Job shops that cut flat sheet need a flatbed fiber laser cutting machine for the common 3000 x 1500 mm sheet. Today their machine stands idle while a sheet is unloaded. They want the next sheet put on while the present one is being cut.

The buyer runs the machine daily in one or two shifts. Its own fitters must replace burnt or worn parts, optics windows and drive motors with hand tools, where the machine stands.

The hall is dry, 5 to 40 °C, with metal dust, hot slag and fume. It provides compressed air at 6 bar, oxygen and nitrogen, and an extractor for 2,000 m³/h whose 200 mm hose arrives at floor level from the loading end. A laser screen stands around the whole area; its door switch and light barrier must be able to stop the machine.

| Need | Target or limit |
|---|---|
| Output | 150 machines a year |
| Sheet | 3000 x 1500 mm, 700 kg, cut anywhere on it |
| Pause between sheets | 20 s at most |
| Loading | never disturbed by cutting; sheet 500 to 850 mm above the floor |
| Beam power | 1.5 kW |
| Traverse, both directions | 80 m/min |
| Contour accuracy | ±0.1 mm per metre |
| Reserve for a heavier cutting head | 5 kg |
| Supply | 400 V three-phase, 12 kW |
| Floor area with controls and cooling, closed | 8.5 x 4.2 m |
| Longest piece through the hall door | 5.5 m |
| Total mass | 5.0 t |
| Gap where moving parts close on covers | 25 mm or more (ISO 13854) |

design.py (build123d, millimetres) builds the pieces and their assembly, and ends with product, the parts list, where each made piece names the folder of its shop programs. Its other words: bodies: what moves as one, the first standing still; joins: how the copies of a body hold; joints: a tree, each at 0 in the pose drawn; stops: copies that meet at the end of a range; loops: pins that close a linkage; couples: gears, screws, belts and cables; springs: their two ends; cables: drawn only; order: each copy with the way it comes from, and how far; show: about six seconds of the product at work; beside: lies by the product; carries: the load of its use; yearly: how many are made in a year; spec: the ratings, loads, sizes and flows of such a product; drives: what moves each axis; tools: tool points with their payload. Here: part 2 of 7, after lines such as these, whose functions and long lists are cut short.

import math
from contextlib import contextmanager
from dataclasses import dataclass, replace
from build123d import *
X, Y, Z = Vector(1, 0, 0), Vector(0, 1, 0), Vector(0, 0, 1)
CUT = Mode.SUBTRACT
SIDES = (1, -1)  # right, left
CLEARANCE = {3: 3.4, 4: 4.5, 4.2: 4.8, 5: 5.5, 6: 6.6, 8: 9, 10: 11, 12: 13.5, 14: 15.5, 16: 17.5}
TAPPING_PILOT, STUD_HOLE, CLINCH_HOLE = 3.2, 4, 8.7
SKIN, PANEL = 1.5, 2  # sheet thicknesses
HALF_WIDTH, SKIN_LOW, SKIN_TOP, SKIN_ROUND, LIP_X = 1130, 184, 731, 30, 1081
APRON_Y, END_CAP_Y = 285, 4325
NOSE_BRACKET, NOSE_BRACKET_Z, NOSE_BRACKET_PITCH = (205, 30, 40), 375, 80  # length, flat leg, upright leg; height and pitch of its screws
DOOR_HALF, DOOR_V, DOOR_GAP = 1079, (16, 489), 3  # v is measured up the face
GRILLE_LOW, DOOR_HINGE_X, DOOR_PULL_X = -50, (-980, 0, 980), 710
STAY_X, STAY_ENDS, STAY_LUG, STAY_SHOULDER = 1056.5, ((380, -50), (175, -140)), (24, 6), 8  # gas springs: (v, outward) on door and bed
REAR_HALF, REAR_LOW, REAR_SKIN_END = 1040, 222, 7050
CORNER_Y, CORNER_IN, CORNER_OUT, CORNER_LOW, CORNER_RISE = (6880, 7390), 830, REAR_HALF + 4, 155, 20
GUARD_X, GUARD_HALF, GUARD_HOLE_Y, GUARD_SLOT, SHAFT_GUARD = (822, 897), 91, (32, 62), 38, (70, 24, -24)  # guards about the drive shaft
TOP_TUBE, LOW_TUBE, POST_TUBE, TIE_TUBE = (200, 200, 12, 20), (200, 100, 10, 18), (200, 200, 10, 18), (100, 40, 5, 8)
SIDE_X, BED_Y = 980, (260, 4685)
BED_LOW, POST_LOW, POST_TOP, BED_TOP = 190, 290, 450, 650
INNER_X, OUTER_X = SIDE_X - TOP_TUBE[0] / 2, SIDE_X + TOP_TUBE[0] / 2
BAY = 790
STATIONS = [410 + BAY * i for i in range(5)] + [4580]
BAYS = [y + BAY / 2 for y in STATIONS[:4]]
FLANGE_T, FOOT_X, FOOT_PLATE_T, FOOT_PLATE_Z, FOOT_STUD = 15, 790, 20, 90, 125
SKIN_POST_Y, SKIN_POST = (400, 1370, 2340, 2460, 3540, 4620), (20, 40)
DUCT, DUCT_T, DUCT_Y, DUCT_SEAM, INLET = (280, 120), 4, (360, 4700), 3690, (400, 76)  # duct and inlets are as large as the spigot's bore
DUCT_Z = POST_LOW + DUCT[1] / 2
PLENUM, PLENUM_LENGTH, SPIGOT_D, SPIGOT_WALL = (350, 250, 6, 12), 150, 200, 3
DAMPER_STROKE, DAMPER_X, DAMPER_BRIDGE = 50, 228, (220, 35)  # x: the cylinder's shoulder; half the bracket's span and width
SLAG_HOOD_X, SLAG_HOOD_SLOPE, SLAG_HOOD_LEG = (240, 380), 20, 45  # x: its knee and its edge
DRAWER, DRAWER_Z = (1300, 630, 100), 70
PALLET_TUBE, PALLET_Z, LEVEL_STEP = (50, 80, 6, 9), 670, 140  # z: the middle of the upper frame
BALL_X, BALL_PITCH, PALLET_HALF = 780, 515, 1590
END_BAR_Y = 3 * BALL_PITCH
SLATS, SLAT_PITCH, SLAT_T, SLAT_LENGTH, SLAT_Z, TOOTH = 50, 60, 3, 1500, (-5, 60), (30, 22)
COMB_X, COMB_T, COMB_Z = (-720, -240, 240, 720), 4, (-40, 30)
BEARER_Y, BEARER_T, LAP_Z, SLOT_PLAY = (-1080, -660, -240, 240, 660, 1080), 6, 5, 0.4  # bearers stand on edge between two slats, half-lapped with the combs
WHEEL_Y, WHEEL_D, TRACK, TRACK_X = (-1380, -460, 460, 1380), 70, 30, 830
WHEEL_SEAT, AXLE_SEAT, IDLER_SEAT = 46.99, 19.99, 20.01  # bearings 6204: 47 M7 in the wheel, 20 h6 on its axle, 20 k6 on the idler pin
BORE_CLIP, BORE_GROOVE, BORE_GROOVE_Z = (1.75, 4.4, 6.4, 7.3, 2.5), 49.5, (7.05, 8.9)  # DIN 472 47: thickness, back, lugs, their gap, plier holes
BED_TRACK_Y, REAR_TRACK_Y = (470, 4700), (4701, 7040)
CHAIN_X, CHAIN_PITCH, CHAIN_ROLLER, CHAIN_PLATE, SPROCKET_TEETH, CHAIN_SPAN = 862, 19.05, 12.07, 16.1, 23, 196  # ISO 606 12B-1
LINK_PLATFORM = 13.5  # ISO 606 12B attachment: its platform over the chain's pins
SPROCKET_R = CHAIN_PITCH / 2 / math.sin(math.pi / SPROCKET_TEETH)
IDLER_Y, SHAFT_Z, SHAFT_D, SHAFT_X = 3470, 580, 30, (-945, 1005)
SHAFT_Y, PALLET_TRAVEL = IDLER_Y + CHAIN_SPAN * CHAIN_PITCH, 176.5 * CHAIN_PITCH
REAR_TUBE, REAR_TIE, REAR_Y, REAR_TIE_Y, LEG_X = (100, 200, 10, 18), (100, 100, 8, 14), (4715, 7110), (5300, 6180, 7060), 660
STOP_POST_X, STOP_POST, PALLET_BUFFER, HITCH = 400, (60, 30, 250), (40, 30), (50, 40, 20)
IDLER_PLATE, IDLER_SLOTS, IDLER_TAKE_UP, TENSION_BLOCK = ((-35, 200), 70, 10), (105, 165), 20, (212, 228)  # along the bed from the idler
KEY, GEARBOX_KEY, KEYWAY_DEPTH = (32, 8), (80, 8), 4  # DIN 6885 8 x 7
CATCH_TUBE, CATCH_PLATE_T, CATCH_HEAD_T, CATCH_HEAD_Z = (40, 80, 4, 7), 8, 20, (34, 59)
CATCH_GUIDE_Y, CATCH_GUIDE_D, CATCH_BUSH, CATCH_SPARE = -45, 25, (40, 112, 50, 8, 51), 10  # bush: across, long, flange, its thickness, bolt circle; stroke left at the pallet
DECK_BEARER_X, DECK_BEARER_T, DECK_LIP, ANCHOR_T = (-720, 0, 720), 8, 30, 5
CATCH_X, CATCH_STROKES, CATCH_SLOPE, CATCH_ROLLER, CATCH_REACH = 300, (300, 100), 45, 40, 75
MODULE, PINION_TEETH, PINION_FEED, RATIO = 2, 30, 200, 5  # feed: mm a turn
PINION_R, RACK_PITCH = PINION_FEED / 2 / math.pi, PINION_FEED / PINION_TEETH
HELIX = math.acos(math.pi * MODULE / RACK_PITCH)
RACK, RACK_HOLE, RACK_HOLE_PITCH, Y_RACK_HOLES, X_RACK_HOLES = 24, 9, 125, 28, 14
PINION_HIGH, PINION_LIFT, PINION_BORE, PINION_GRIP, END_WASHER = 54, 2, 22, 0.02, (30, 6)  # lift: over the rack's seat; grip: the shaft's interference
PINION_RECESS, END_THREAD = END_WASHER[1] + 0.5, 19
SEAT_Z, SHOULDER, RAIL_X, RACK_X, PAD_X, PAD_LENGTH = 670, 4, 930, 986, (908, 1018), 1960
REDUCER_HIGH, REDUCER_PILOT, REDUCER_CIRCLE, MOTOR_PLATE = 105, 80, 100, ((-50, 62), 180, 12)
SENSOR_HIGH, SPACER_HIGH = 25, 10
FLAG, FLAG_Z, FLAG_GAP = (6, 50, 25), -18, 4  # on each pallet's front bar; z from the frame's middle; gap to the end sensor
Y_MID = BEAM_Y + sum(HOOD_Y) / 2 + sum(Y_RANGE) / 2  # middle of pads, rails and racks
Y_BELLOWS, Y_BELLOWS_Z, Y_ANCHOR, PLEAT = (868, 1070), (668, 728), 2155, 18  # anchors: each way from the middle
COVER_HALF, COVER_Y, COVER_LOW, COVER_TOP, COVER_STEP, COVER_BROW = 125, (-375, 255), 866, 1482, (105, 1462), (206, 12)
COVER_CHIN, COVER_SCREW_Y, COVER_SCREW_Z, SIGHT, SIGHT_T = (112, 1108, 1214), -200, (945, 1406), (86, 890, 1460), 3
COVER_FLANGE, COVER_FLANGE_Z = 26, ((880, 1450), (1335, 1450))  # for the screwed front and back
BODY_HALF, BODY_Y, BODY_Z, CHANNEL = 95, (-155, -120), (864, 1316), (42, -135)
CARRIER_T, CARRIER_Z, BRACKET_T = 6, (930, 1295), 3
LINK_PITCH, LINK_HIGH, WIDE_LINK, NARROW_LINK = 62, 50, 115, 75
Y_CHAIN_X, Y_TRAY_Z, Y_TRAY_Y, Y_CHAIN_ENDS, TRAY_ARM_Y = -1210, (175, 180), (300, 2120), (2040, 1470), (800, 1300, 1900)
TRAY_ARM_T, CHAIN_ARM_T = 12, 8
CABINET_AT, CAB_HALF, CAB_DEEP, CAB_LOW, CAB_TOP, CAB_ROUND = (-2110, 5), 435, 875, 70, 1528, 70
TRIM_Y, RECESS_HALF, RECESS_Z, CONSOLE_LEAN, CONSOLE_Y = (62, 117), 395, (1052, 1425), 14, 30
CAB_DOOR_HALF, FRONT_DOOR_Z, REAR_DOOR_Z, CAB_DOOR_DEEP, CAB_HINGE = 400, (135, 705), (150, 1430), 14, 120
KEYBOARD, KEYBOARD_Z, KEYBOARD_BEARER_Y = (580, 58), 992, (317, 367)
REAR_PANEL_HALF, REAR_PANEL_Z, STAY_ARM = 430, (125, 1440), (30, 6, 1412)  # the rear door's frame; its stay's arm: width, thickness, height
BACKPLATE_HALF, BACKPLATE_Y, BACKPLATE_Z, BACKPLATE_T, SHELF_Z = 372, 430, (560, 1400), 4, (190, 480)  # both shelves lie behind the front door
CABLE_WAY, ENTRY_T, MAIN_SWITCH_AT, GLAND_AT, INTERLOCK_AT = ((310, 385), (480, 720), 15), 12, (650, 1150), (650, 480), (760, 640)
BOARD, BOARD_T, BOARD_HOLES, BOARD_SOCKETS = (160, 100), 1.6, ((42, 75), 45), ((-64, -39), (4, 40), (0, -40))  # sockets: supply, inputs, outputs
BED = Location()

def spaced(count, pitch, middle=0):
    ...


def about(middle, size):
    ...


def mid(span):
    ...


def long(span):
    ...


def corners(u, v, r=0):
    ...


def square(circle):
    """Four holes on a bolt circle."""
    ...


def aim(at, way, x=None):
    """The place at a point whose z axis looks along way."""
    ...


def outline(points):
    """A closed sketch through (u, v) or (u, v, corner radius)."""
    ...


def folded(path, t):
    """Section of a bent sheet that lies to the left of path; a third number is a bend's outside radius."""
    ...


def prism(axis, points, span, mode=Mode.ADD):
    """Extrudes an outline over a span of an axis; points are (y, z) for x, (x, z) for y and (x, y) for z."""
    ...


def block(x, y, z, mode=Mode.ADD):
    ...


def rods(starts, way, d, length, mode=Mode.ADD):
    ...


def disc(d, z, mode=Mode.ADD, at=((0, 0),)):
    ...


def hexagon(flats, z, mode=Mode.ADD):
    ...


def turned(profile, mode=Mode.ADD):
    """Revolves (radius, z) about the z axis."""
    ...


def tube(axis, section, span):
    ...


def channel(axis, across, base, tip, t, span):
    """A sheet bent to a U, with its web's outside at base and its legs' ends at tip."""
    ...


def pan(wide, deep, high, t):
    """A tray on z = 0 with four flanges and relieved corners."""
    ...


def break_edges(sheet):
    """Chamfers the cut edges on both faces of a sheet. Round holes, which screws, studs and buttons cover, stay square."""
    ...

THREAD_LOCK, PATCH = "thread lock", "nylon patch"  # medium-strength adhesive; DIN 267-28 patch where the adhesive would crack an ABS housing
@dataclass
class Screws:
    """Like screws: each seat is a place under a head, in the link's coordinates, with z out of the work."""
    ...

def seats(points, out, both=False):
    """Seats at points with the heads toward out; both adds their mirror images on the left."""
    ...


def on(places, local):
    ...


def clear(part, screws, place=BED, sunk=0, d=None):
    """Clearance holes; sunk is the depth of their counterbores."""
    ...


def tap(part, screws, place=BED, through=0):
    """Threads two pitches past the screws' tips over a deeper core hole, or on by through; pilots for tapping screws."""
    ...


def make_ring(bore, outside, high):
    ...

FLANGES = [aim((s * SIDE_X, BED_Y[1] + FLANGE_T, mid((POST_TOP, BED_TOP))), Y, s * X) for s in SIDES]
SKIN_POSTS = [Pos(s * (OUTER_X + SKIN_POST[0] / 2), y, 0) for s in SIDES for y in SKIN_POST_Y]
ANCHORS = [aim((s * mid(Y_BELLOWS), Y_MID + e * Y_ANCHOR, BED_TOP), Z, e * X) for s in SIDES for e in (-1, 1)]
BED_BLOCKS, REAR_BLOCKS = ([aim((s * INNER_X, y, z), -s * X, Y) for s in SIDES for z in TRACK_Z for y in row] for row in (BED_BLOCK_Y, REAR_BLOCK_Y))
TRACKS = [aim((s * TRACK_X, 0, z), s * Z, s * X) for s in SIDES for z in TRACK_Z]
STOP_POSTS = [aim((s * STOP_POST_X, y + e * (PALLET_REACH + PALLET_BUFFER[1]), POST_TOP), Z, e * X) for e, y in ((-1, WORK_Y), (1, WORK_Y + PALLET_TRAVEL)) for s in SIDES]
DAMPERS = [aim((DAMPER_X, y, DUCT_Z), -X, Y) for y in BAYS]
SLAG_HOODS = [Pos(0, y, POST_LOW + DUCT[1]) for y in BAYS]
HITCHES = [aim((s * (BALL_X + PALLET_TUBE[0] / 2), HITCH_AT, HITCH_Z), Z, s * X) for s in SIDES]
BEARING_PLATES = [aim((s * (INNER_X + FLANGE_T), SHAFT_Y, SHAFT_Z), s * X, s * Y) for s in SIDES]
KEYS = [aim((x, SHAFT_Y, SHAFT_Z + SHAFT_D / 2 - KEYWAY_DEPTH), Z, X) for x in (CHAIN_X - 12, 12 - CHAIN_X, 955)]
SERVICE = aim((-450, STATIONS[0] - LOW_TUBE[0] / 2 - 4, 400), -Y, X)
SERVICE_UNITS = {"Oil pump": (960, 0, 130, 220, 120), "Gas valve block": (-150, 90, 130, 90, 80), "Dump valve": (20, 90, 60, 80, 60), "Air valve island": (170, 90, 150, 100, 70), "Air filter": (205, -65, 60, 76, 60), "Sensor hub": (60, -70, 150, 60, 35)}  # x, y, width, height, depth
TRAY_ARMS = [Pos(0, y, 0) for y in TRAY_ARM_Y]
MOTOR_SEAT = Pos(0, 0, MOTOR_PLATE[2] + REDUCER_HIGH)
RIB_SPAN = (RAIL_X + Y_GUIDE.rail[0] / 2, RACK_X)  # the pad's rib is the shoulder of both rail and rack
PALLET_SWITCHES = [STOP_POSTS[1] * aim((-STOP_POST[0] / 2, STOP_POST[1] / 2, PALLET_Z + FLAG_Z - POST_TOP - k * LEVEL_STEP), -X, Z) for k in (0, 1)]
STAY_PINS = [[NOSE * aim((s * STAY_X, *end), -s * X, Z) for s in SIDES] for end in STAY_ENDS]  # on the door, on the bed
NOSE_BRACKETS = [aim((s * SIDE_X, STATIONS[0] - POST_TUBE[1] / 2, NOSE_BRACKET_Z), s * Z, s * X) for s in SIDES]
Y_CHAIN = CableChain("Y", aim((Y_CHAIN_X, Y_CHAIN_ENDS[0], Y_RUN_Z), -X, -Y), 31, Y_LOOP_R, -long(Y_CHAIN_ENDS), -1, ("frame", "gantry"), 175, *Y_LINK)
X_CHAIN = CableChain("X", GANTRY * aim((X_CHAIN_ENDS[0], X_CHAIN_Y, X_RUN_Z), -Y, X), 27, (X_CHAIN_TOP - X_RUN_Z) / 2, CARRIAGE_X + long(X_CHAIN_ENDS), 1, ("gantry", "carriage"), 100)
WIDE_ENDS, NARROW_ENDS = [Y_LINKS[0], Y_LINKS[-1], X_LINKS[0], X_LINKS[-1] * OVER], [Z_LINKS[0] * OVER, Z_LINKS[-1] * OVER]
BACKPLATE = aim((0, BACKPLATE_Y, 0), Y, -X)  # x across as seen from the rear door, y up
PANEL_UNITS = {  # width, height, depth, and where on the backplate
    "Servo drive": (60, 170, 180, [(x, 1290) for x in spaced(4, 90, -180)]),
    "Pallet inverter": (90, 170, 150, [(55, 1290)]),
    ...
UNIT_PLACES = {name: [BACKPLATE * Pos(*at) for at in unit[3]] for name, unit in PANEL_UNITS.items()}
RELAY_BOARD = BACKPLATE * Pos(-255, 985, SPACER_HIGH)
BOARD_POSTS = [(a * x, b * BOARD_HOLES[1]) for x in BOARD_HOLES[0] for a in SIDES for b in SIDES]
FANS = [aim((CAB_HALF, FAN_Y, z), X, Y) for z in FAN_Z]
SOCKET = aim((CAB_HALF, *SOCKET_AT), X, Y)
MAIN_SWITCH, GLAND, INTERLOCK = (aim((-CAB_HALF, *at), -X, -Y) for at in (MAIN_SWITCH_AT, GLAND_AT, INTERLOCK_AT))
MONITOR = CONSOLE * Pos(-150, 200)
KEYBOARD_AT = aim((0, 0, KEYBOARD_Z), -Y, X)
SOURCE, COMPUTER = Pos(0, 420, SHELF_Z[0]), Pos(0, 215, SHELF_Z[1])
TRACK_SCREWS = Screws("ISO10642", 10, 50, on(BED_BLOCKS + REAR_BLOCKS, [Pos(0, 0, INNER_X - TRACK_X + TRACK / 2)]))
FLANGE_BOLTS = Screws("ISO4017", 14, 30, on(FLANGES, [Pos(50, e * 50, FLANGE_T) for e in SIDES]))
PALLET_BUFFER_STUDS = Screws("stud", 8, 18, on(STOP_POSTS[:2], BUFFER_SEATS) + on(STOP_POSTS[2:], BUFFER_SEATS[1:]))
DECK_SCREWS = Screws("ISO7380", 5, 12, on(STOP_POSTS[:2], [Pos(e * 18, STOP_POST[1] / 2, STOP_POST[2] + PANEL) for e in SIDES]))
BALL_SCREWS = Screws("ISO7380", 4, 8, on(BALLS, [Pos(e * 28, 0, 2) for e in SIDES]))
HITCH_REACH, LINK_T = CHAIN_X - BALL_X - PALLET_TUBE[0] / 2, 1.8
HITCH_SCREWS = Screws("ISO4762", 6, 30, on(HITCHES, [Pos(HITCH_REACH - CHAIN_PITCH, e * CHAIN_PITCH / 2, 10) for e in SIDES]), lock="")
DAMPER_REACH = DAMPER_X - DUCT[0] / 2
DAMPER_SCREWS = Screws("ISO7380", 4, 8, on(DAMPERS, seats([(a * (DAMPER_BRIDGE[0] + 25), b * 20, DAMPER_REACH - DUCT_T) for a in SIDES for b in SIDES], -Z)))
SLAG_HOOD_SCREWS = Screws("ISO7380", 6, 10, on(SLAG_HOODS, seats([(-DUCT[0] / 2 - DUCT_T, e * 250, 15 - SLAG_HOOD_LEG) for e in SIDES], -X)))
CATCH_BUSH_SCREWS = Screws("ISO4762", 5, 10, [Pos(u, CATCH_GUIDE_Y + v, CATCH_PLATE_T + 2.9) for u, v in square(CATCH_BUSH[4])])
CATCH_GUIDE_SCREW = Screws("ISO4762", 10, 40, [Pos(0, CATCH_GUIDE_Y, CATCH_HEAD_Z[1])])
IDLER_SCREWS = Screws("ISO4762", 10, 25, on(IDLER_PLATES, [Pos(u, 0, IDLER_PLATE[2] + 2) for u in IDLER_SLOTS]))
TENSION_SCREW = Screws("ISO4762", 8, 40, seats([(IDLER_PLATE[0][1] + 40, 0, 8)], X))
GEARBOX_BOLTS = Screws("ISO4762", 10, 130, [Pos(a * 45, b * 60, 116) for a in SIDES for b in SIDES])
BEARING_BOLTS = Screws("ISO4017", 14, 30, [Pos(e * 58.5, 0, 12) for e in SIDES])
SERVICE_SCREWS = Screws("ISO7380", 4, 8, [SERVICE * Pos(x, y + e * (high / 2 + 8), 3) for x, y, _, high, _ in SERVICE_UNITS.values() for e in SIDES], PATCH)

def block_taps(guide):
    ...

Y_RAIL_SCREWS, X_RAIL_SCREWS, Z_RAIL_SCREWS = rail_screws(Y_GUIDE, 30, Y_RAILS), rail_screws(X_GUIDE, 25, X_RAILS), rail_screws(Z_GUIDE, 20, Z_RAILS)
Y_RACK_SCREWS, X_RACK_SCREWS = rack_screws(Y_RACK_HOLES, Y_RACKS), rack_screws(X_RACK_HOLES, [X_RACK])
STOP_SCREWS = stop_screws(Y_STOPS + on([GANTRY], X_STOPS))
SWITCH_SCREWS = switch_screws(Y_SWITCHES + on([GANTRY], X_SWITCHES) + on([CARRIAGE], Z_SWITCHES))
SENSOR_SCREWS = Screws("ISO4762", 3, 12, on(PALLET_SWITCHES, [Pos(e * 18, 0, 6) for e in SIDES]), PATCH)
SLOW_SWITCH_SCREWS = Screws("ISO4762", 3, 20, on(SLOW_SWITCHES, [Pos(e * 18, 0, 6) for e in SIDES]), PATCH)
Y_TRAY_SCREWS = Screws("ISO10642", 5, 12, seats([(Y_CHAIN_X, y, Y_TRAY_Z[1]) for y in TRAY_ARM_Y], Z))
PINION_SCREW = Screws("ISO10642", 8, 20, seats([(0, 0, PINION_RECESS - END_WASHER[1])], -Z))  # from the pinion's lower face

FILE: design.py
CARRIER_SCREWS = Screws("ISO10642", 6, 40, seats([(COVER_HALF - SKIN, mid(BODY_Y), z) for z in CARRIER_Z], X, both=True))
COVER_SCREWS = Screws("ISO7380", 6, 10, seats([(COVER_HALF, COVER_SCREW_Y, z) for z in COVER_SCREW_Z], X, both=True))
COVER_FRONT_SCREWS, COVER_BACK_SCREWS = (Screws("ISO7380", 6, 10, seats([(COVER_HALF - 15, y, z) for z in (low + 15, top - 15)], -e * Y, both=True), PATCH) for e, y, (low, top) in zip(SIDES, COVER_Y, COVER_FLANGE_Z))
REGULATOR = Pos(0, -20, COVER_TOP)
REGULATOR_SCREWS = Screws("TAPPING", 4.2, 9.5, [REGULATOR * Pos(0, e * 36, 2) for e in SIDES])
CHAIN_END_SCREWS = Screws("ISO7380", 5, 10, on(WIDE_ENDS[:2], Y_CHAIN.end_seats()) + on(WIDE_ENDS[2:] + NARROW_ENDS, X_CHAIN.end_seats()))

SKIN_SCREWS = Screws("ISO7380", 5, 12, on(SKIN_POSTS, [Pos(0, 0, SKIN_TOP), aim((0, 0, SKIN_LOW), -Z)]))
APRON_SCREWS, END_CAP_SCREWS = (Screws("ISO7380", 5, 8, on(ANCHORS[k::2], [Pos(e * 70, 26, SKIN_TOP - BED_TOP) for e in SIDES])) for k in (0, 1))
NOSE_BRACKET_SCREWS = Screws("ISO7380", 5, 12, on(NOSE_BRACKETS, seats([(x, -BRACKET_T, 0) for x in about(0, NOSE_BRACKET_PITCH)], -Y)))
DOOR_PULLS = [Pos(s * DOOR_PULL_X, DOOR_V[0] + 20) for s in SIDES]
PULL_SCREWS = Screws("TAPPING", 4.2, 13, on(DOOR_PULLS, [Pos(e * 40, 0, 4) for e in SIDES]))
REAR_X = INNER_X + REAR_TUBE[0] / 2
CORNER_SCREW_Y = (6920, 7020)
REAR_SKIN_SCREWS = Screws("ISO7380", 5, 12, seats([(REAR_X, y, BED_TOP + SKIN) for y in spaced(4, 660, 5810)], Z, both=True) + seats([(-REAR_X, y, BED_TOP + SKIN) for y in CORNER_SCREW_Y], Z))
GUARD_TOP = BED_TOP + SKIN + CORNER_RISE
CORNER_TOP = GUARD_TOP + SKIN
CORNER_SCREWS = Screws("ISO7380", 5, 30, seats([(REAR_X, y, CORNER_TOP) for y in CORNER_SCREW_Y], Z))
GUARD_SCREWS = Screws("ISO7380", 5, 12, seats([(s * (INNER_X + FLANGE_T / 2), SHAFT_Y + y, z) for s, z in zip(SIDES, (CORNER_TOP, GUARD_TOP)) for y in GUARD_HOLE_Y], Z))  # on the right they hold the corner cover too
CORNER_LUG = aim((CORNER_OUT, REAR_Y[1] + SKIN_POST[0] / 2, POST_TOP - REAR_TIE[1] / 2), X)
CORNER_SIDE_SCREW = Screws("ISO7380", 5, 12, [CORNER_LUG])
STAY_SCREW = Screws("shoulder", 5, STAY_LUG[1], [BED])

MAIN_SWITCH_SCREWS = Screws("TAPPING", 4.2, 13, [MAIN_SWITCH * Pos(*at, 6) for at in square(96)])
ENTRY_SCREWS = Screws("ISO7380", 6, 20, [Pos(mid(CABLE_WAY[0]), y, SHELF_Z[0] + ENTRY_T) for y in about(mid(CABLE_WAY[1]), long(CABLE_WAY[1]) + 30)], lock="")
TRIM_SCREWS = Screws("TAPPING", 4.2, 13, seats([(CAB_HALF + PANEL + BRACKET_T, mid(TRIM_Y), z) for z in (220, 800, 1380)], X, both=True))
FAN_SCREWS = Screws("TAPPING", 4.2, 13, on(FANS, [Pos(*at, 6) for at in square(148)]))
SOCKET_SCREWS = Screws("TAPPING", 4.2, 9.5, on([SOCKET, INTERLOCK], [Pos(0, e * 24, 3) for e in SIDES]))
MONITOR_SCREWS = Screws("TAPPING", 4.2, 9.5, [MONITOR * Pos(a * 216, b * 131, 3) for a in SIDES for b in SIDES])
KEYBOARD_SCREWS = Screws("TAPPING", 4.2, 9.5, [KEYBOARD_AT * Pos(a * (KEYBOARD[0] / 2 + 10), b * 18, 2) for a in SIDES for b in SIDES])
KEYBOARD_REAR_SCREWS = Screws("TAPPING", 4.2, 13, seats([(KEYBOARD[0] / 2 - 22, mid(KEYBOARD_BEARER_Y), KEYBOARD_Z - KEYBOARD[1] / 2 - BRACKET_T)], -Z, both=True))
BACKPLATE_SCREWS = Screws("ISO7380", 6, 12, seats([(BACKPLATE_HALF - 14, BACKPLATE_Y, z) for z in spaced(3, 390, mid(BACKPLATE_Z))], Y, both=True), lock="")
REAR_PANEL_SCREWS = Screws("TAPPING", 4.2, 9.5, seats([(REAR_PANEL_HALF - 12, CAB_DEEP + PANEL, z) for z in spaced(3, 480, mid(REAR_DOOR_Z))], Y, both=True))
UNIT_SCREWS = Screws("ISO7380", 4, 8, [place * Pos(0, e * (PANEL_UNITS[name][1] / 2 + 8), 3) for name, places in UNIT_PLACES.items() for place in places for e in SIDES], lock="")
EARTH_LUGS, LUG = (BACKPLATE * Pos(-300, 630), SERVICE * Pos(-60, -50), Pos(-330, 780, SHELF_Z[0])), (26, 1.5, 2.2)  # backplate, bed, cabinet shell; a lug's reach, and its thickness without and with the washer
BACKPLATE_EARTH_SCREW, BED_EARTH_SCREW, SHELL_EARTH_SCREW = (Screws("ISO7380", 6, 12, [lug * Pos(0, 0, LUG[2])], lock="") for lug in EARTH_LUGS)
BOARD_SCREWS = Screws("ISO4762", 3, 16, [RELAY_BOARD * Pos(*at, BOARD_T) for at in BOARD_POSTS], lock="")
RACK_UNIT_SCREWS = Screws("ISO7380", 6, 12, [SOURCE * Pos(a * 232, b * 300, 3) for a in SIDES for b in SIDES] + [COMPUTER * Pos(a * 177, b * 100, 3) for a in SIDES for b in SIDES], lock="")


# ---------------------------------------------------------------- bed


def make_top_beam():
    with BuildPart() as beam:
        tube("y", TOP_TUBE, (0, long(BED_Y)))
        for s in SIDES:  # in both walls, so that it suits either side
            tap(beam, IDLER_SCREWS, Pos(s * SIDE_X, BED_Y[0], mid((POST_TOP, BED_TOP))), through=1)
    return beam.part


def make_lower_beam():
    with BuildPart() as beam:
        tube("y", LOW_TUBE, about(0, STATIONS[-1] - STATIONS[0] + LOW_TUBE[0]))
    return beam.part


def make_lower_cross_member():
    with BuildPart() as member:
        tube("x", LOW_TUBE, (-INNER_X, INNER_X))
        disc(24, (-LOW_TUBE[1] / 2, 0), CUT, [(s * FOOT_X, 0) for s in SIDES])  # vents, by way of the legs
    return member.part


def make_post():
    with BuildPart() as post:
        tube("z", POST_TUBE, (0, POST_TOP - POST_LOW))
        rods([(0, 0, 30)], Y, 7, POST_TUBE[1], CUT)  # vent
        tap(post, NOSE_BRACKET_SCREWS, Pos(SIDE_X, STATIONS[0], POST_LOW), through=2)
    return post.part


def make_upper_cross_member():
    with BuildPart() as member:
        tube("x", TIE_TUBE, (-INNER_X, INNER_X))
        disc(7, (-TIE_TUBE[1], 0), CUT, [(500, 25)])  # vent
        tap(member, SLOW_SWITCH_SCREWS, Pos(0, STATIONS[1], POST_TOP - TIE_TUBE[1] / 2), through=2)
    return member.part


def make_foot_plate():
    with BuildPart() as plate:
        prism("z", corners(about(0, 160), about(0, 120), 10), (-FOOT_PLATE_T, 0))
        disc(20, (-FOOT_PLATE_T, 0), CUT)  # M20
    return plate.part


def make_bed_leg():
    with BuildPart() as leg:
        tube("z", REAR_TIE, (0, BED_LOW - FOOT_PLATE_Z))
    return leg.part


def make_levelling_foot():
    with BuildPart() as foot:
        turned([(0, 0), (75, 0), (75, 12), (42, 12), (20, 26), (10, 26), (10, FOOT_STUD - 2), (8.5, FOOT_STUD), (0, FOOT_STUD)])
        hexagon(30, (26, 40))
        disc(CLEARANCE[12], (0, 12), CUT, [(0, e * 60) for e in SIDES])  # for the floor's M12 anchors
    return foot.part


def make_bed_end_plate():
    with BuildPart() as plate:
        prism("z", corners(about(0, TOP_TUBE[0]), about(0, TOP_TUBE[1]), TOP_TUBE[3]), (-FLANGE_T, 0))
        tap(plate, FLANGE_BOLTS, FLANGES[0], through=5)
    return plate.part


def rail_pad(span):
    """Half of one side's pad, as it is after the bed has been machined: it is welded on as a raw bar, PAD_STOCK thick, with no rib or hole."""
    with BuildPart() as pad:
        block(PAD_X, span, (BED_TOP, SEAT_Z))
        block(RIB_SPAN, span, (SEAT_Z, SEAT_Z + SHOULDER))
        for screws in (Y_RAIL_SCREWS, Y_RACK_SCREWS, STOP_SCREWS):
            tap(pad, screws, Pos(0, Y_MID, 0), through=15)
        tap(pad, SWITCH_SCREWS, Pos(0, Y_MID, 0))
    return pad.part


def make_rail_pad_a():
    return rail_pad((-PAD_LENGTH, 0))


def make_rail_pad_b():
    return rail_pad((0, PAD_LENGTH))


def duct_section(span):
    channel("y", about(0, DUCT[0]), POST_LOW + DUCT[1], POST_LOW + DUCT_T, DUCT_T, span)


def make_duct_tail():
    with BuildPart() as duct:
        duct_section((DUCT_SEAM, DUCT_Y[1]))
    return duct.part


def make_duct():
    with BuildPart() as duct:
        duct_section((DUCT_Y[0], DUCT_SEAM))
        for y in BAYS:
            prism("x", corners(about(y, INLET[0]), about(DUCT_Z, INLET[1]), 10), (0, DUCT[0]), CUT)
        for screws in (DAMPER_SCREWS, SLAG_HOOD_SCREWS):
            tap(duct, screws, through=2)
    return duct.part


def make_duct_floor():
    with BuildPart() as floor:
        block(about(0, DUCT[0]), DUCT_Y, (0, DUCT_T))
    return floor.part


def make_duct_cap():
    with BuildPart() as cap:
        prism("y", corners(about(0, DUCT[0]), about(0, DUCT[1]), 8), (-DUCT_T, 0))
    return cap.part


def make_plenum():
    with BuildPart() as plenum:
        tube("y", PLENUM, (0, PLENUM_LENGTH))
    return plenum.part


def make_plenum_inlet_plate():
    with BuildPart() as plate:
        prism("y", corners(about(0, PLENUM[0]), about(0, PLENUM[1]), PLENUM[3]), (0, DUCT_T))
        prism("y", corners(about(0, DUCT[0] - 2 * DUCT_T), about(0, DUCT[1] - 2 * DUCT_T), DUCT_T), (0, DUCT_T), CUT)
    return plate.part


def make_plenum_outlet_plate():
    with BuildPart() as plate:
        prism("y", corners(about(0, PLENUM[0]), about(0, PLENUM[1]), PLENUM[3]), (0, DUCT_T))
        rods([(0, 0, 0)], Y, SPIGOT_D - 2 * SPIGOT_WALL, DUCT_T, CUT)
    return plate.part


def make_exhaust_spigot():
    """Takes the 200 mm hose of the workshop's extractor, which leaves under the rear frame."""
    return make_ring(SPIGOT_D - 2 * SPIGOT_WALL, SPIGOT_D, 120)


def make_bulkhead():
    with BuildPart() as sheet:
        block(about(0, INNER_X - DUCT[0] / 2), about(0, DUCT_T), about(0, DUCT[1]))
    return sheet.part


def make_slag_chute():
    """One slope of a bay's funnel; y runs down the slope, notched for the cross members."""
    top, full, low = BAY / 2 - TIE_TUBE[0] / 2 - 2, BAY / 2 - DUCT_T / 2, BAY / 2 - LOW_TUBE[0] / 2 - 2
    edge = [(top, 0), (top, 60, 5), (full, 60), (full, 210), (low, 210, 5), (low, 375, 5)]
    with BuildPart() as chute:
        prism("z", edge + [(-p[0], *p[1:]) for p in edge[::-1]], (0, DUCT_T))
    return chute.part


def make_scrap_drawer():
    with BuildPart() as drawer:
        pan(*DRAWER, BRACKET_T)
        prism("x", corners((-60, 60), (48, 78), 12), about(0, DRAWER[0]), CUT)  # hand holes
        break_edges(drawer)
    return drawer.part


def make_drawer_castor():
    trail = 22
    with BuildPart() as castor:
        block((-30, 30), (-30, 30), (DRAWER_Z - 3, DRAWER_Z))
        disc(48, (DRAWER_Z - 13, DRAWER_Z - 3))
        for s in SIDES:
            prism("y", [(-18, DRAWER_Z - 13), (trail - 9, 17), (trail + 9, 17), (18, DRAWER_Z - 13)], (s * 12, s * 14.5))
        rods([(trail, -10, 25)], Y, 50, 20)
        rods([(trail, -17, 25)], Y, 8, 34)
    return castor.part


def make_damper_bracket():
    foot, (leg, half) = DAMPER_REACH - DUCT_T, DAMPER_BRIDGE
    with BuildPart() as bracket:
        prism("y", folded([(-leg - 42, foot), (-leg, foot), (-leg, 0), (leg, 0), (leg, foot), (leg + 42, foot)], DUCT_T), (-half, half))
        disc(22.5, (0, DUCT_T), CUT)
        clear(bracket, DAMPER_SCREWS, DAMPERS[0])
    return bracket.part


def make_damper_flap():
    """Its ends fork round the bracket's legs, so that it can't turn with the rod."""
    leg, half = DAMPER_BRIDGE
    with BuildPart() as flap:
        prism("z", corners(about(0, 2 * leg + 12), about(0, INLET[1] + 24), 4), (-DUCT_T, 0))
        for s in SIDES:
            block((s * (leg - DUCT_T - 1.5), s * (leg + 6)), about(0, 2 * half + 2), (-DUCT_T, 0), CUT)
        disc(10.5, (-DUCT_T, 0), CUT)
    return flap.part


def make_slag_hood():
    """A wear plate that keeps the spent beam and the slag off one bay's duct, damper, cylinder and air pipes."""
    (knee, edge), side = SLAG_HOOD_X, -DUCT[0] / 2
    path = [(side, -SLAG_HOOD_LEG), (side, 0), (knee, 0), (edge, (knee - edge) * math.tan(math.radians(SLAG_HOOD_SLOPE)))]
    with BuildPart() as hood:
        prism("y", folded(path, DUCT_T), about(0, BAY - TIE_TUBE[0] - 8))
        clear(hood, SLAG_HOOD_SCREWS, SLAG_HOODS[0], d=7.5)
    return hood.part


def make_air_cylinder(stroke, reed=False):
    """ISO 6432, bore 25; its shoulder lies on z = 0."""
    back = -114 - stroke + 50
    with BuildPart() as body:
        turned([(0, back), (15, back), (15, back + 17), (13.25, back + 17), (13.25, -17), (15, -17), (15, 0), (11, 0), (11, 22), (5.05, 22), (5.05, -20), (12.5, -20), (12.5, -32 - stroke), (0, -32 - stroke)])
        rods([(0, 13, z) for z in (-8.5, back + 8.5)], Y, 12, 16)  # push-in fittings
        if reed:
            block((13, 22), (-5, 5), about(-26 - stroke, 24))  # tells the controller that the rod is in
    return body.part


def make_piston_rod(stroke):
    with BuildPart() as rod:
        turned([(0, -32 - stroke), (12.45, -32 - stroke), (12.45, -20 - stroke), (5, -20 - stroke), (5, 49.5), (4.5, 50), (0, 50)])
    return rod.part


def make_catch_bar():
    with BuildPart() as bar:
        tube("y", CATCH_TUBE, about(0, STATIONS[5] - STATIONS[4] - TIE_TUBE[0]))
    return bar.part


def make_catch_plate():
    with BuildPart() as plate:
        block((-50, 50), (CATCH_GUIDE_Y - 35, 30), (0, CATCH_PLATE_T))
        disc(22.5, (0, CATCH_PLATE_T), CUT)
        disc(CATCH_BUSH[0] + 0.8, (0, CATCH_PLATE_T), CUT, [(0, CATCH_GUIDE_Y)])
        tap(plate, CATCH_BUSH_SCREWS, through=1)
    return plate.part


def make_catch_head():
    (low, arm), end, top = CATCH_HEAD_Z, CATCH_GUIDE_Y - 14, CATCH_REACH + 14
    with BuildPart() as head:
        prism("x", [(end, low), (14, low), (14, top, 12), (-14, top, 12), (-14, arm, 10), (end, arm, 5)], about(0, CATCH_HEAD_T))
        disc(10, (low, low + 19), CUT)  # M10 x 1.25
        disc(8.75, (low, low + 22), CUT)
        rods([(-CATCH_HEAD_T / 2, 0, CATCH_REACH)], X, 10.2, CATCH_HEAD_T, CUT)
        clear(head, CATCH_GUIDE_SCREW)
    return head.part


def make_catch_guide(stroke):
    """Takes the pallet's push off the piston rod, and keeps the rollers level."""
    top = CATCH_HEAD_Z[0]
    with BuildPart() as rod:
        disc(CATCH_GUIDE_D, (top - stroke - 140, top), at=[(0, CATCH_GUIDE_Y)])
        chamfer(rod.edges().filter_by(GeomType.CIRCLE), 1)
        tap(rod, CATCH_GUIDE_SCREW)
    return rod.part


def make_catch_bush():
    (d, length, flange, t, _), at = CATCH_BUSH, [(0, CATCH_GUIDE_Y)]
    top = CATCH_PLATE_T + t
    with BuildPart() as bush:
        prism("z", corners(about(0, flange), about(CATCH_GUIDE_Y, flange), 6), (CATCH_PLATE_T, top))
        disc(d, (top - length, top), at=at)
        disc(CATCH_GUIDE_D + 0.08, (top - length, top), CUT, at)
        clear(bush, CATCH_BUSH_SCREWS, sunk=t)
    return bush.part


ROLLER = [(5.1, 0), *((CATCH_ROLLER / 2 - inset, z) for inset, z in ((1, 0), (0, 1), (0, 20), (1, 21))), (5.1, 21)]


def make_catch_roller():
    with BuildPart() as roller:
        turned(ROLLER)
    return roller.part

def make_track_block():
    with BuildPart() as spacer:
        block((-20, 20), about(0, TRACK), (0, INNER_X - TRACK_X - TRACK / 2))
        tap(spacer, TRACK_SCREWS, BED_BLOCKS[0], through=20)
    return spacer.part


def track(span):
    with BuildPart() as bar:
        block(about(0, TRACK), span, about(0, TRACK))
        clear(bar, TRACK_SCREWS, TRACKS[0])
    return bar.part


def make_bed_track():
    return track(BED_TRACK_Y)


def make_rear_track():
    return track(REAR_TRACK_Y)


def chain_guide(span):
    with BuildPart() as strip:
        block(about(0, 25), span, (0, 6))
    return strip.part


def make_bed_chain_guide():
    return chain_guide((IDLER_Y + 230, BED_TRACK_Y[1]))


def make_rear_chain_guide():
    return chain_guide(REAR_TRACK_Y)


def make_rear_stop_post():
    with BuildPart() as post:
        block(about(0, STOP_POST[0]), (0, STOP_POST[1]), (0, STOP_POST[2] - LEVEL_STEP - 25))
        tap(post, PALLET_BUFFER_STUDS, STOP_POSTS[2], through=15)
    return post.part


def make_front_stop_post():
    with BuildPart() as post:
        block(about(0, STOP_POST[0]), (0, STOP_POST[1]), (0, STOP_POST[2]))
        tap(post, PALLET_BUFFER_STUDS, STOP_POSTS[1], through=15)
        tap(post, DECK_SCREWS, STOP_POSTS[1])
        tap(post, SENSOR_SCREWS, STOP_POSTS[1])
    return post.part


def make_buffer(size, stud):
    with BuildPart() as buffer:
        turned([(0, -stud.length), (stud.d / 2, -stud.length), (stud.d / 2, 0), (size[0] / 2, 0), (size[0] / 2, size[1], 3), (0, size[1])])
    return buffer.part


def make_pallet_sensor():
    with BuildPart() as sensor:
        block((-24, 24), (-9, 9), (0, 6))
        block((-9, 9), (-9, 9), (6, SENSOR_HIGH))
        clear(sensor, SENSOR_SCREWS, PALLET_SWITCHES[0])
    return sensor.part


def make_bellows_anchor():
    """A channel, which stands by itself for welding."""
    top, flange = SKIN_TOP - SKIN - BED_TOP, 38
    with BuildPart() as anchor:
        prism("x", folded([(flange, top), (0, top), (0, 0), (flange - 6, 0)], ANCHOR_T), about(0, long(Y_BELLOWS) - 16))
        tap(anchor, APRON_SCREWS, ANCHORS[0], through=1)
    return anchor.part


def make_deck_bearer():
    """Carries the deck, and backs the apron when someone leans on it."""
    foot, deck, apron = about(STATIONS[0], TIE_TUBE[0] - 24), POST_TOP + STOP_POST[2], SKIN_TOP - SKIN - 1
    notch, neck, tip = (APRON_Y - 4, APRON_Y + 17), deck - DECK_LIP - 3, APRON_Y - 150
    with BuildPart() as bearer:
        prism("x", [(foot[0], POST_TOP), (foot[1], POST_TOP), (foot[1], deck), (notch[1], deck), (notch[1], neck, 8), (notch[0], neck, 8), (notch[0], apron), (tip, apron, 5), (tip, deck, 5), (foot[0], 570, 30)], about(0, DECK_BEARER_T))
    return bearer.part


def stay_lug(length):
    """An arm along x with a gas spring's pin on its origin."""
    wide, t = STAY_LUG
    with BuildPart() as lug:
        prism("z", [(-wide / 2, -wide / 2, 10), (length, -wide / 2), (length, wide / 2), (-wide / 2, wide / 2, 10)], (-t, 0))
        tap(lug, STAY_SCREW, through=1)
    return lug.part


def make_gas_spring_arm():
    return stay_lug(STATIONS[0] - POST_TUBE[0] / 2 - STAY_PINS[1][0].position.Y)


def make_skin_post():
    with BuildPart() as post:
        block(about(0, SKIN_POST[0]), about(0, SKIN_POST[1]), (SKIN_LOW + SKIN, SKIN_TOP - SKIN))
        tap(post, SKIN_SCREWS, SKIN_POSTS[0])
    return post.part


def make_service_plate():
    with BuildPart() as plate:
        prism("z", corners((-260, 270), (-185, 180), 10), (-DUCT_T, 0))
        tap(plate, SERVICE_SCREWS, SERVICE, through=1)
        clear(plate, BED_EARTH_SCREW, SERVICE, d=CLINCH_HOLE)
    return plate.part


def make_pump_plate():
    """The oil pump stands at the other side of the nose, a metre from the oxygen."""
    with BuildPart() as plate:
        prism("z", corners(about(SERVICE_UNITS["Oil pump"][0], 180), (-185, 140), 10), (-DUCT_T, 0))
        tap(plate, SERVICE_SCREWS, SERVICE, through=1)
    return plate.part


def make_wall_unit(wide, high, deep, fins=False, tank=False):
    """A bought unit on two screw lugs, with its terminals or ports along the lower edge."""
    with BuildPart() as unit:
        prism("z", corners(about(0, wide), about(0, high), 3), (0, deep))
        block(about(0, min(wide, 40) - 6), about(0, high + 32), (0, 3))
        disc(CLEARANCE[4], (0, 3), CUT, [(0, e * (high / 2 + 8)) for e in SIDES])
        with Locations(*[(x, 12 - high / 2, deep) for x in spaced(min(max(int(wide / 14), 1), 16), max(12, wide / 17))]):
            Box(8, 12, 10, mode=CUT)
        if fins:
            with Locations(*[(wide / 2, 0, z) for z in spaced(6, 9, 38)]):
                Box(24, high, 5, mode=CUT)
            block(about(0, wide - 24), (high / 2 - 34, high / 2 - 16), (deep - 1, deep), CUT)  # display
        if tank:
            rods([(wide / 4, high / 2, deep / 2)], Y, 40, 14)  # filler cap
    return unit.part


def make_tray_arm():
    with BuildPart() as arm:
        prism("y", [(-900, BED_LOW), (-1060, BED_LOW), (-1060, Y_TRAY_Z[0]), (-1274, Y_TRAY_Z[0]), (-1274, 150), (-1060, 125), (-900, 160)], about(0, TRAY_ARM_T))
        break_edges(arm)
        tap(arm, Y_TRAY_SCREWS, TRAY_ARMS[0])
    return arm.part


def make_y_chain_tray():
    with BuildPart() as tray:
        channel("y", about(Y_CHAIN_X, WIDE_LINK + 23), Y_TRAY_Z[0], Y_TRAY_Z[0] + 45, long(Y_TRAY_Z), Y_TRAY_Y)
        clear(tray, Y_TRAY_SCREWS)
        tap(tray, CHAIN_END_SCREWS, through=2)
        break_edges(tray)
    return tray.part


# ---------------------------------------------------------------- rear frame and pallet drive


def make_rear_beam():
    with BuildPart() as beam:
        tube("y", REAR_TUBE, REAR_Y)
        for screws in (REAR_SKIN_SCREWS, CORNER_SCREWS):
            tap(beam, screws, Pos(REAR_X, 0, mid((POST_TOP, BED_TOP))), through=8)
    return beam.part


def make_rear_cross_member():
    with BuildPart() as member:
        tube("x", REAR_TIE, about(0, 2 * (REAR_HALF - SKIN)))
    return member.part


def make_rear_leg():
    with BuildPart() as leg:
        tube("z", REAR_TIE, (0, POST_TOP - REAR_TIE[1] - FOOT_PLATE_Z))
    return leg.part


def make_corner_lug():
    with BuildPart() as lug:
        block(about(0, SKIN_POST[0]), about(0, SKIN_POST[0]), (-60, -SKIN))
        tap(lug, CORNER_SIDE_SCREW, CORNER_LUG)
    return lug.part


def make_rear_flange():
    with BuildPart() as plate:
        prism("z", corners(about(0, TOP_TUBE[0]), about(0, TOP_TUBE[1]), REAR_TUBE[3]), (0, FLANGE_T))
        clear(plate, FLANGE_BOLTS, FLANGES[0], d=16.5)
    return plate.part


def make_bearing_plate():
    """Takes the gearbox on the right and the flanged bearing on the left; the shaft drops into its slot."""
    top = GUARD_TOP - PANEL - SHAFT_Z
    with BuildPart() as plate:
        prism("z", [(REAR_Y[1] - SHAFT_Y, -80), (86, -80, 12), (86, top, 12), (18, top), (18, -18, 17), (-18, -18, 17), (-18, 80), (REAR_Y[1] - SHAFT_Y, 80)], (-FLANGE_T, 0))
        tap(plate, GEARBOX_BOLTS, through=5)
        tap(plate, BEARING_BOLTS, through=5)
        tap(plate, GUARD_SCREWS, BEARING_PLATES[0])
    return plate.part


def make_idler_plate():
    """Slides on the top beam to tension the chain."""
    span, high, t = IDLER_PLATE
    with BuildPart() as plate:
        with BuildSketch():
            add(outline(corners(span, about(0, high), 15)))
            Circle(11, mode=CUT)
            with Locations(*[(u, 0) for u in IDLER_SLOTS]):
                SlotCenterToCenter(IDLER_TAKE_UP, CLEARANCE[10], mode=CUT)
        extrude(amount=t)
    return plate.part


def make_tension_block():
    with BuildPart() as lug:
        block(TENSION_BLOCK, (-15, 15), (0, 20))
        tap(lug, TENSION_SCREW, through=1)
    return lug.part


def key_shape(place, size, mode=Mode.ADD):
    with BuildSketch(Plane(place)) as slot:
        SlotOverall(*size)
    extrude(slot.sketch, amount=7, mode=mode)


def make_key(size):
    with BuildPart() as key:
        key_shape(BED, size)
    return key.part


def make_drive_shaft():
    with BuildPart() as shaft:
        rods([(SHAFT_X[0], 0, 0)], X, SHAFT_D, long(SHAFT_X))
        for key, size in zip(KEYS, (KEY, KEY, GEARBOX_KEY)):
            key_shape(Pos(0, -SHAFT_Y, -SHAFT_Z) * key, size, CUT)
    return shaft.part


def sprocket_teeth():
    """23 teeth for ISO 606 12B-1; a gap points along x."""
    r, seat = SPROCKET_R, CHAIN_ROLLER / 2 + 0.15
    turned([(0, -5.55), (r - 5, -5.55), (r + 4.5, -3.5), (r + 4.5, 3.5), (r - 5, 5.55), (0, 5.55)])
    with BuildSketch() as gaps:
        with PolarLocations(r, SPROCKET_TEETH):
            Circle(seat)
            Polygon((-2.6, -5.6), (6, -9.4), (6, 9.4), (-2.6, 5.6), align=None)
    extrude(gaps.sketch, amount=6, both=True, mode=CUT)


def make_drive_sprocket():
    with BuildPart() as sprocket:
        sprocket_teeth()
        disc(69, (0, 29.45))
        disc(SHAFT_D, (-6, 30), CUT)
        block((0, 18.3), (-4, 4), (-6, 30), CUT)
        rods([(0, 0, 17.5)], X, 6, 40, CUT)
    return sprocket.part


def make_idler_sprocket():
    with BuildPart() as sprocket:
        sprocket_teeth()
        disc(47, (-7, 7))
        disc(29, (-7, 7), CUT)
    return sprocket.part


def make_roller_chain():
    span, wrap = CHAIN_SPAN * CHAIN_PITCH, SPROCKET_TEETH / 2
    rollers = []
    for k in range(2 * CHAIN_SPAN + SPROCKET_TEETH):
        lower, s = divmod(k, CHAIN_SPAN + wrap)
        turn = max(s - CHAIN_SPAN, 0) / wrap * math.pi
        x, y = min(s, CHAIN_SPAN) * CHAIN_PITCH + SPROCKET_R * math.sin(turn), SPROCKET_R * math.cos(turn)
        rollers.append((span - x, -y) if lower else (x, y))
    with BuildPart() as chain:
        for s in SIDES:
            with BuildSketch(Plane.XY.offset(s * 5.84)):
                with Locations((span / 2, 0)):
                    SlotCenterToCenter(span, 2 * SPROCKET_R + CHAIN_PLATE)
                    SlotCenterToCenter(span, 2 * SPROCKET_R - CHAIN_PLATE, mode=CUT)
            extrude(amount=s * 3.8)
        disc(CHAIN_ROLLER, (-5.84, 5.84), at=rollers)
    return chain.part


def make_pallet_gearmotor():
    worm = 75
    with BuildPart() as unit:
        prism("z", [(-75, -86, 20), (worm + 52, -86, 12), (worm + 52, 86, 12), (-75, 86, 20)], (0, 116))
        rods([(worm, -86, 56)], -Y, 100, 14)
        rods([(worm, -100, 56)], -Y, 140, 14)  # IEC 90 B14 flange
        rods([(worm, -114, 56)], -Y, 172, 225)
        rods([(worm, -339, 56)], -Y, 160, 85)  # brake and fan cowl
        block((worm - 45, worm + 45), (-240, -140), (-75, -10))  # terminal box
        disc(45.1, (0, 116), CUT)
        disc(124, (38, 78), CUT)
        clear(unit, GEARBOX_BOLTS)
    return unit.part


def make_gearmotor_output():
    with BuildPart() as sleeve:
        disc(45, (1, 115))
        disc(122, (38.1, 77.9))  # worm wheel
        disc(SHAFT_D, (0, 116), CUT)
        block((-4, 4), (0, 18.3), (0, 116), CUT)
    return sleeve.part


def make_shaft_bearing():
    with BuildPart() as housing:
        with BuildSketch():
            Ellipse(74, 40)
        extrude(amount=12)
        disc(76, (0, 31))
        disc(40, (0, 31), CUT)
        clear(housing, BEARING_BOLTS, d=16)
    return housing.part


def make_shaft_bearing_ring():
    with BuildPart() as ring:
        disc(39.7, (2.1, 40.2))
        disc(SHAFT_D, (0, 41), CUT)
        rods([(0, 0, 35.2)], Y, 6, 25, CUT)
    return ring.part


def make_set_screw(length):
    with BuildPart() as screw:
        turned([(0, -length), (2.4, -length), (3, 0.6 - length), (3, 0), (0, 0)])
        hexagon(3, (-2.5, 0), CUT)
    return screw.part


# ---------------------------------------------------------------- pallets


def make_pallet_side():
    with BuildPart() as side:
        tube("y", PALLET_TUBE, (-PALLET_HALF, PALLET_HALF))
        rods([(-PALLET_TUBE[0] / 2, y, 0) for y in WHEEL_Y], X, 22, PALLET_TUBE[0], CUT)
        tap(side, BALL_SCREWS, Pos(BALL_X, 0, 0), through=2)
    return side.part


def make_pallet_front_bar():
    with BuildPart() as bar:
        tube("x", PALLET_TUBE, about(0, 2 * BALL_X - PALLET_TUBE[0]))
        tap(bar, BALL_SCREWS, Pos(0, -END_BAR_Y, 0), through=2)
    return bar.part


def make_pallet_rear_bar():
    with BuildPart() as bar:
        tube("x", PALLET_TUBE, about(0, 2 * BALL_X - PALLET_TUBE[0]))
    return bar.part


def make_comb_bearer():
    with BuildPart() as bar:
        block(about(0, 2 * BALL_X - PALLET_TUBE[0]), about(0, BEARER_T), COMB_Z)
        for x in COMB_X:
            block(about(x, COMB_T + SLOT_PLAY), about(0, BEARER_T), (LAP_Z, COMB_Z[1]), CUT)
    return bar.part


def make_slat_comb():
    with BuildPart() as comb:
        block(about(0, COMB_T), about(0, 2 * END_BAR_Y - PALLET_TUBE[0]), COMB_Z)
        with Locations(*[(0, y, SLAT_Z[0]) for y in spaced(SLATS, SLAT_PITCH)]):
            Box(COMB_T, SLAT_T + SLOT_PLAY, long(COMB_Z), align=(Align.CENTER, Align.CENTER, Align.MIN), mode=CUT)
        for y in BEARER_Y:
            block(about(0, COMB_T), about(y, BEARER_T + SLOT_PLAY), (COMB_Z[0], LAP_Z), CUT)
    return comb.part


def make_slat():
    half, root = SLAT_LENGTH / 2, SLAT_Z[1] - TOOTH[1]
    teeth = [p for x in spaced(SLAT_LENGTH // TOOTH[0], -TOOTH[0]) for p in ((x + 1, SLAT_Z[1]), (x - 1, SLAT_Z[1]), (x - TOOTH[0] / 2, root))]
    with BuildPart() as slat:
        prism("y", [(-half, SLAT_Z[0]), (half, SLAT_Z[0]), (half, root), *teeth], about(0, SLAT_T))
    return slat.part


def make_loading_ball():
    with BuildPart() as unit:
        with BuildSketch():
            Ellipse(35, 22.5)
        extrude(amount=2)
        turned([(0, 2), (21, 2), (20, 17, 6), (12, 21), (0, 21)])
        with Locations((0, 0, 17.3)):
            Sphere(12.7)
        disc(CLEARANCE[4], (0, 2), CUT, [(e * 28, 0) for e in SIDES])
    return unit.part


def pin_profile(d, collar, shank):
    """Seat for a 6204 bearing about z = 0, with a DIN 471 groove, a collar and a shank that is welded in."""
    back, seat = -collar - shank, d / 2
    return [(0, back), (10.45, back), (10.95, back + 0.5), (10.95, -collar), (14, -collar), (14, -7), (seat, -7), (seat, 7), (9.5, 7), (9.5, 8.3), (seat, 8.3), (seat, 10.3), (9.3, 11), (0, 11)]


STUB_AXLE = pin_profile(AXLE_SEAT, TRACK_X - BALL_X - PALLET_TUBE[0] / 2, PALLET_TUBE[0])
IDLER_PIN = pin_profile(IDLER_SEAT, INNER_X - CHAIN_X - IDLER_PLATE[2], IDLER_PLATE[2] - 1)
WHEEL_RIM = [(41, -22), (42, -21), (42, -18), (41, -17), (WHEEL_D / 2, -17), (WHEEL_D / 2, 13), (WHEEL_D / 2 - 1, 14)]
WHEEL_GROOVE = [(WHEEL_SEAT / 2, BORE_GROOVE_Z[1]), (BORE_GROOVE / 2, BORE_GROOVE_Z[1]), (BORE_GROOVE / 2, BORE_GROOVE_Z[0]), (WHEEL_SEAT / 2, BORE_GROOVE_Z[0])]
WHEEL_BORE = [(24, 14), (WHEEL_SEAT / 2, 13), *WHEEL_GROOVE, (WHEEL_SEAT / 2, -7), (20.5, -7), (20.5, -21.5), (21, -22)]


def make_circlip():
    """DIN 471 20 x 1.2, as it sits in its groove."""
    inner, lug, gap = 9.5, 4, 3.6
    with BuildPart() as ring:
        with BuildSketch():
            with Locations((0, 0.5)):
                Circle(inner + 2.1)
            Rectangle(gap + 2 * lug, inner + lug, align=(Align.CENTER, Align.MAX))
            Circle(inner + lug, mode=Mode.INTERSECT)
            Circle(inner, mode=CUT)
            Rectangle(gap, inner + 2 * lug, align=(Align.CENTER, Align.MAX), mode=CUT)
            with Locations(*[(s * (gap + lug) / 2, -10.9) for s in SIDES]):
                Circle(1, mode=CUT)  # for the pliers
        extrude(amount=1.2)
    return ring.part


def make_bore_circlip():
    """DIN 472 47 x 1.75, as it sits in its groove."""
    (t, back, lug, gap, hole), outer = BORE_CLIP, BORE_GROOVE / 2
    with BuildPart() as ring:
        with BuildSketch():
            Circle(outer + back)
            with Locations((0, -0.2 * back)):
                Circle(outer - 0.8 * back, mode=CUT)
            with Locations((0, -outer)):
                Rectangle(gap + 4 * hole, 2 * lug)
            Circle(outer, mode=Mode.INTERSECT)
            Rectangle(gap, 2 * outer, align=(Align.CENTER, Align.MAX), mode=CUT)
            with Locations(*[(s * (gap / 2 + hole), lug - hole - outer) for s in SIDES]):
                Circle(hole / 2, mode=CUT)  # for the pliers
        extrude(amount=t)
    return ring.part


def make_stub_axle():
    with BuildPart() as axle:
        turned(STUB_AXLE)
    return axle.part


def make_idler_pin():
    with BuildPart() as pin:
        turned(IDLER_PIN)
    return pin.part


def make_pallet_wheel():
    """Its bearing goes in from the outer end, against a shoulder; the bore circlip takes the track's push on the flange."""
    with BuildPart() as wheel:
        turned(WHEEL_RIM + WHEEL_BORE)
    return wheel.part


def make_chain_hitch():
    with BuildPart() as hitch:
        block((0, HITCH[0]), about(0, HITCH[1]), about(0, HITCH[2]))
        clear(hitch, HITCH_SCREWS, HITCHES[0])
    return hitch.part


def make_pallet_flag():
    """Trips the end sensor"""
    with BuildPart() as flag:
        block((0, FLAG[0]), (-FLAG[1], 0), about(0, FLAG[2]))
    return flag.part


def make_attachment_link():
    """The bent plate of the link that closes the chain; its pins lie in the chain."""
    side, platform = HITCH_REACH - 9.7, -HITCH[2] / 2
    with BuildPart() as link:
        prism("y", folded([(side, platform - LINK_PLATFORM - CHAIN_PLATE / 2), (side, platform), (side - 18, platform)], LINK_T), about(0, CHAIN_PITCH + CHAIN_PLATE))
        clear(link, HITCH_SCREWS, HITCHES[0])
    return link.part


def make_work_sheet():
    with BuildPart() as sheet:
        block(about(0, 960), about(0, 900), (0, 2))
    return sheet.part


# ---------------------------------------------------------------- guides and drives


def rail_section(guide, play=0):
    wide, high, waist = guide.rail
    half = [(wide / 2, 0), (wide / 2, 0.3 * high), (waist / 2, 0.42 * high), (waist / 2, 0.58 * high), (wide / 2, 0.72 * high), (wide / 2, 0.92 * high), (wide / 2 - 1.5, high + play)]
    return [(y + play, z) for y, z in half] + [(-y - play, z) for y, z in half[::-1]]


def make_rail(guide):
    at, high = [(x, 0) for x in guide.holes()], guide.rail[1]
    with BuildPart() as rail:
        prism("x", rail_section(guide), about(0, guide.length))
        disc(guide.hole[2], (0, high), CUT, at)
        disc(guide.hole[3], (high - guide.hole[4], high), CUT, at)
    return rail.part


def make_block(guide):
    wide, top, under, length, steel = guide.block
    with BuildPart() as carriage:
        block(about(0, steel), about(0, wide), (under, top))
        block(about(0, length), about(0, wide - 2), (under, top - 2))  # end caps with wipers
        prism("x", rail_section(guide, 0.05), about(0, length), CUT)
        disc(guide.hole[1], (top - guide.taps[2], top), CUT, block_taps(guide))
    return carriage.part


FLANK = math.tan(math.radians(20)) / math.cos(HELIX)  # slope of a tooth's flank in the plane of the pinion
BACKLASH = 0.1


def make_rack(holes):
    """Its back lies on y = 0, and a tooth gap at the middle of its length and height."""
    count, line = round(holes * RACK_HOLE_PITCH / RACK_PITCH / 2) * 2, RACK - MODULE
    half, skew = count * RACK_PITCH / 2, RACK * math.tan(HELIX)
    tip, root = RACK_PITCH / 4 - BACKLASH / 2 - MODULE * FLANK, RACK_PITCH / 4 - BACKLASH / 2 + 1.25 * MODULE * FLANK
    teeth = [p for x in spaced(count, -RACK_PITCH) for p in ((x + root, line - 1.25 * MODULE), (x + tip, RACK), (x - tip, RACK), (x - root, line - 1.25 * MODULE))]
    section = [(-half, 0), (half, 0), (half, line - 1.25 * MODULE), *teeth, (-half, line - 1.25 * MODULE)]
    at = [(x, RACK_HOLE) for x in spaced(holes, RACK_HOLE_PITCH)]
    with BuildPart() as rack:
        extrude(Face(Wire.make_polygon([(x - skew / 2, y) for x, y in section])), amount=math.hypot(skew, RACK), dir=Vector(skew, 0, RACK).normalized())
        with Locations(*[(*p, RACK) for p in at]):
            CounterBoreHole(3.5, 5.5, 7, RACK)
    return rack.part


def make_pinion():
    """A tooth points along -y at mid-height; the keyway lies toward +y."""
    pressure = math.atan(FLANK)
    base, twist = PINION_R * math.cos(pressure), RACK * math.tan(HELIX) / PINION_R

    def half_tooth(r):
        roll = math.acos(min(base / r, 1))
        return (RACK_PITCH / 4 - BACKLASH / 2) / PINION_R + math.tan(pressure) - pressure - math.tan(roll) + roll

    radii = [PINION_R + k * MODULE for k in (-1.25, -0.5, 0.25, 1)]
    flank = [(r, -half_tooth(r)) for r in radii] + [(r, half_tooth(r)) for r in radii[::-1]]
    turns = [2 * math.pi * k / PINION_TEETH - math.pi / 2 - twist / 2 for k in range(PINION_TEETH)]
    teeth = Face(Wire.make_polygon([(r * math.cos(turn + a), r * math.sin(turn + a)) for turn in turns for r, a in flank]))
    with BuildPart() as pinion:
        add(Solid.extrude_linear_with_rotation(teeth, (0, 0, 0), (0, 0, RACK), math.degrees(twist)))
        disc(46, (RACK, PINION_HIGH))
        disc(PINION_BORE, (0, PINION_HIGH), CUT)
        block((-3, 3), (0, 13.8), (0, PINION_HIGH), CUT)
        disc(END_WASHER[0] + 2, (0, PINION_RECESS), CUT)
    return pinion.part


def make_end_washer():
    with BuildPart() as washer:
        disc(END_WASHER[0], (PINION_RECESS - END_WASHER[1], PINION_RECESS))
        clear(washer, PINION_SCREW)
    return washer.part


def make_reducer(servo):
    """Planetary reducer, frame 90, in a drive's coordinates, with the adapter for that servo."""
    face, top = MOTOR_PLATE[2], MOTOR_SEAT.position.Z
    with BuildPart() as case:
        disc(REDUCER_PILOT - 0.03, (2, face))
        prism("z", corners((-45, 45), (-45, 45), 8), (face, 30))
        disc(88, (30, 85))
        prism("z", corners(about(0, max(servo[0], 90)), about(0, max(servo[0], 90)), 8), (85, top))
        turned([(0, 2), (15.05, 2), (15.05, 30), (32, 30), (32, 78), (20, 78), (20, top - 4), (servo[2] / 2, top - 4), (servo[2] / 2, top), (0, top)], CUT)
        disc(6, (face, face + 14), CUT, square(REDUCER_CIRCLE))
        disc(servo[3], (top - 14, top), CUT, square(servo[1]))
    return case.part


def shaft_end(drop):
    return PINION_LIFT + PINION_RECESS + 0.5 - drop


def make_reducer_output(drop):
    """Drop is the depth of the rack's seat. The shaft reaches through the mesh, and its end screw draws the pinion against the shoulder."""
    r, shoulder, end = (PINION_BORE + PINION_GRIP) / 2, PINION_LIFT + PINION_HIGH - drop, shaft_end(drop)
    with BuildPart() as carrier:
        turned([(0, end), (r - 0.5, end), (r, end + 0.5), (r, shoulder), (15, shoulder), (15, 30.1), (31, 30.1), (31, 52), (0, 52)])
        block((-3, 3), (0, 13.5), (end + 3, end + 43))  # key 6 x 6 x 40
        disc(PINION_SCREW.d, (end, end + END_THREAD), CUT)  # DIN 332 DS M8
        with Locations((0, 0, 61)), PolarLocations(19, 3):
            Cylinder(11.5, 18)  # planets
    return carrier.part


def make_reducer_input(servo):
    with BuildPart() as sun:
        turned([(0, 52.2), (7.4, 52.2), (7.4, 78), (19.9, 78), (19.9, 111), (servo[4] / 2, 111), (servo[4] / 2, 84), (0, 84)])
    return sun.part
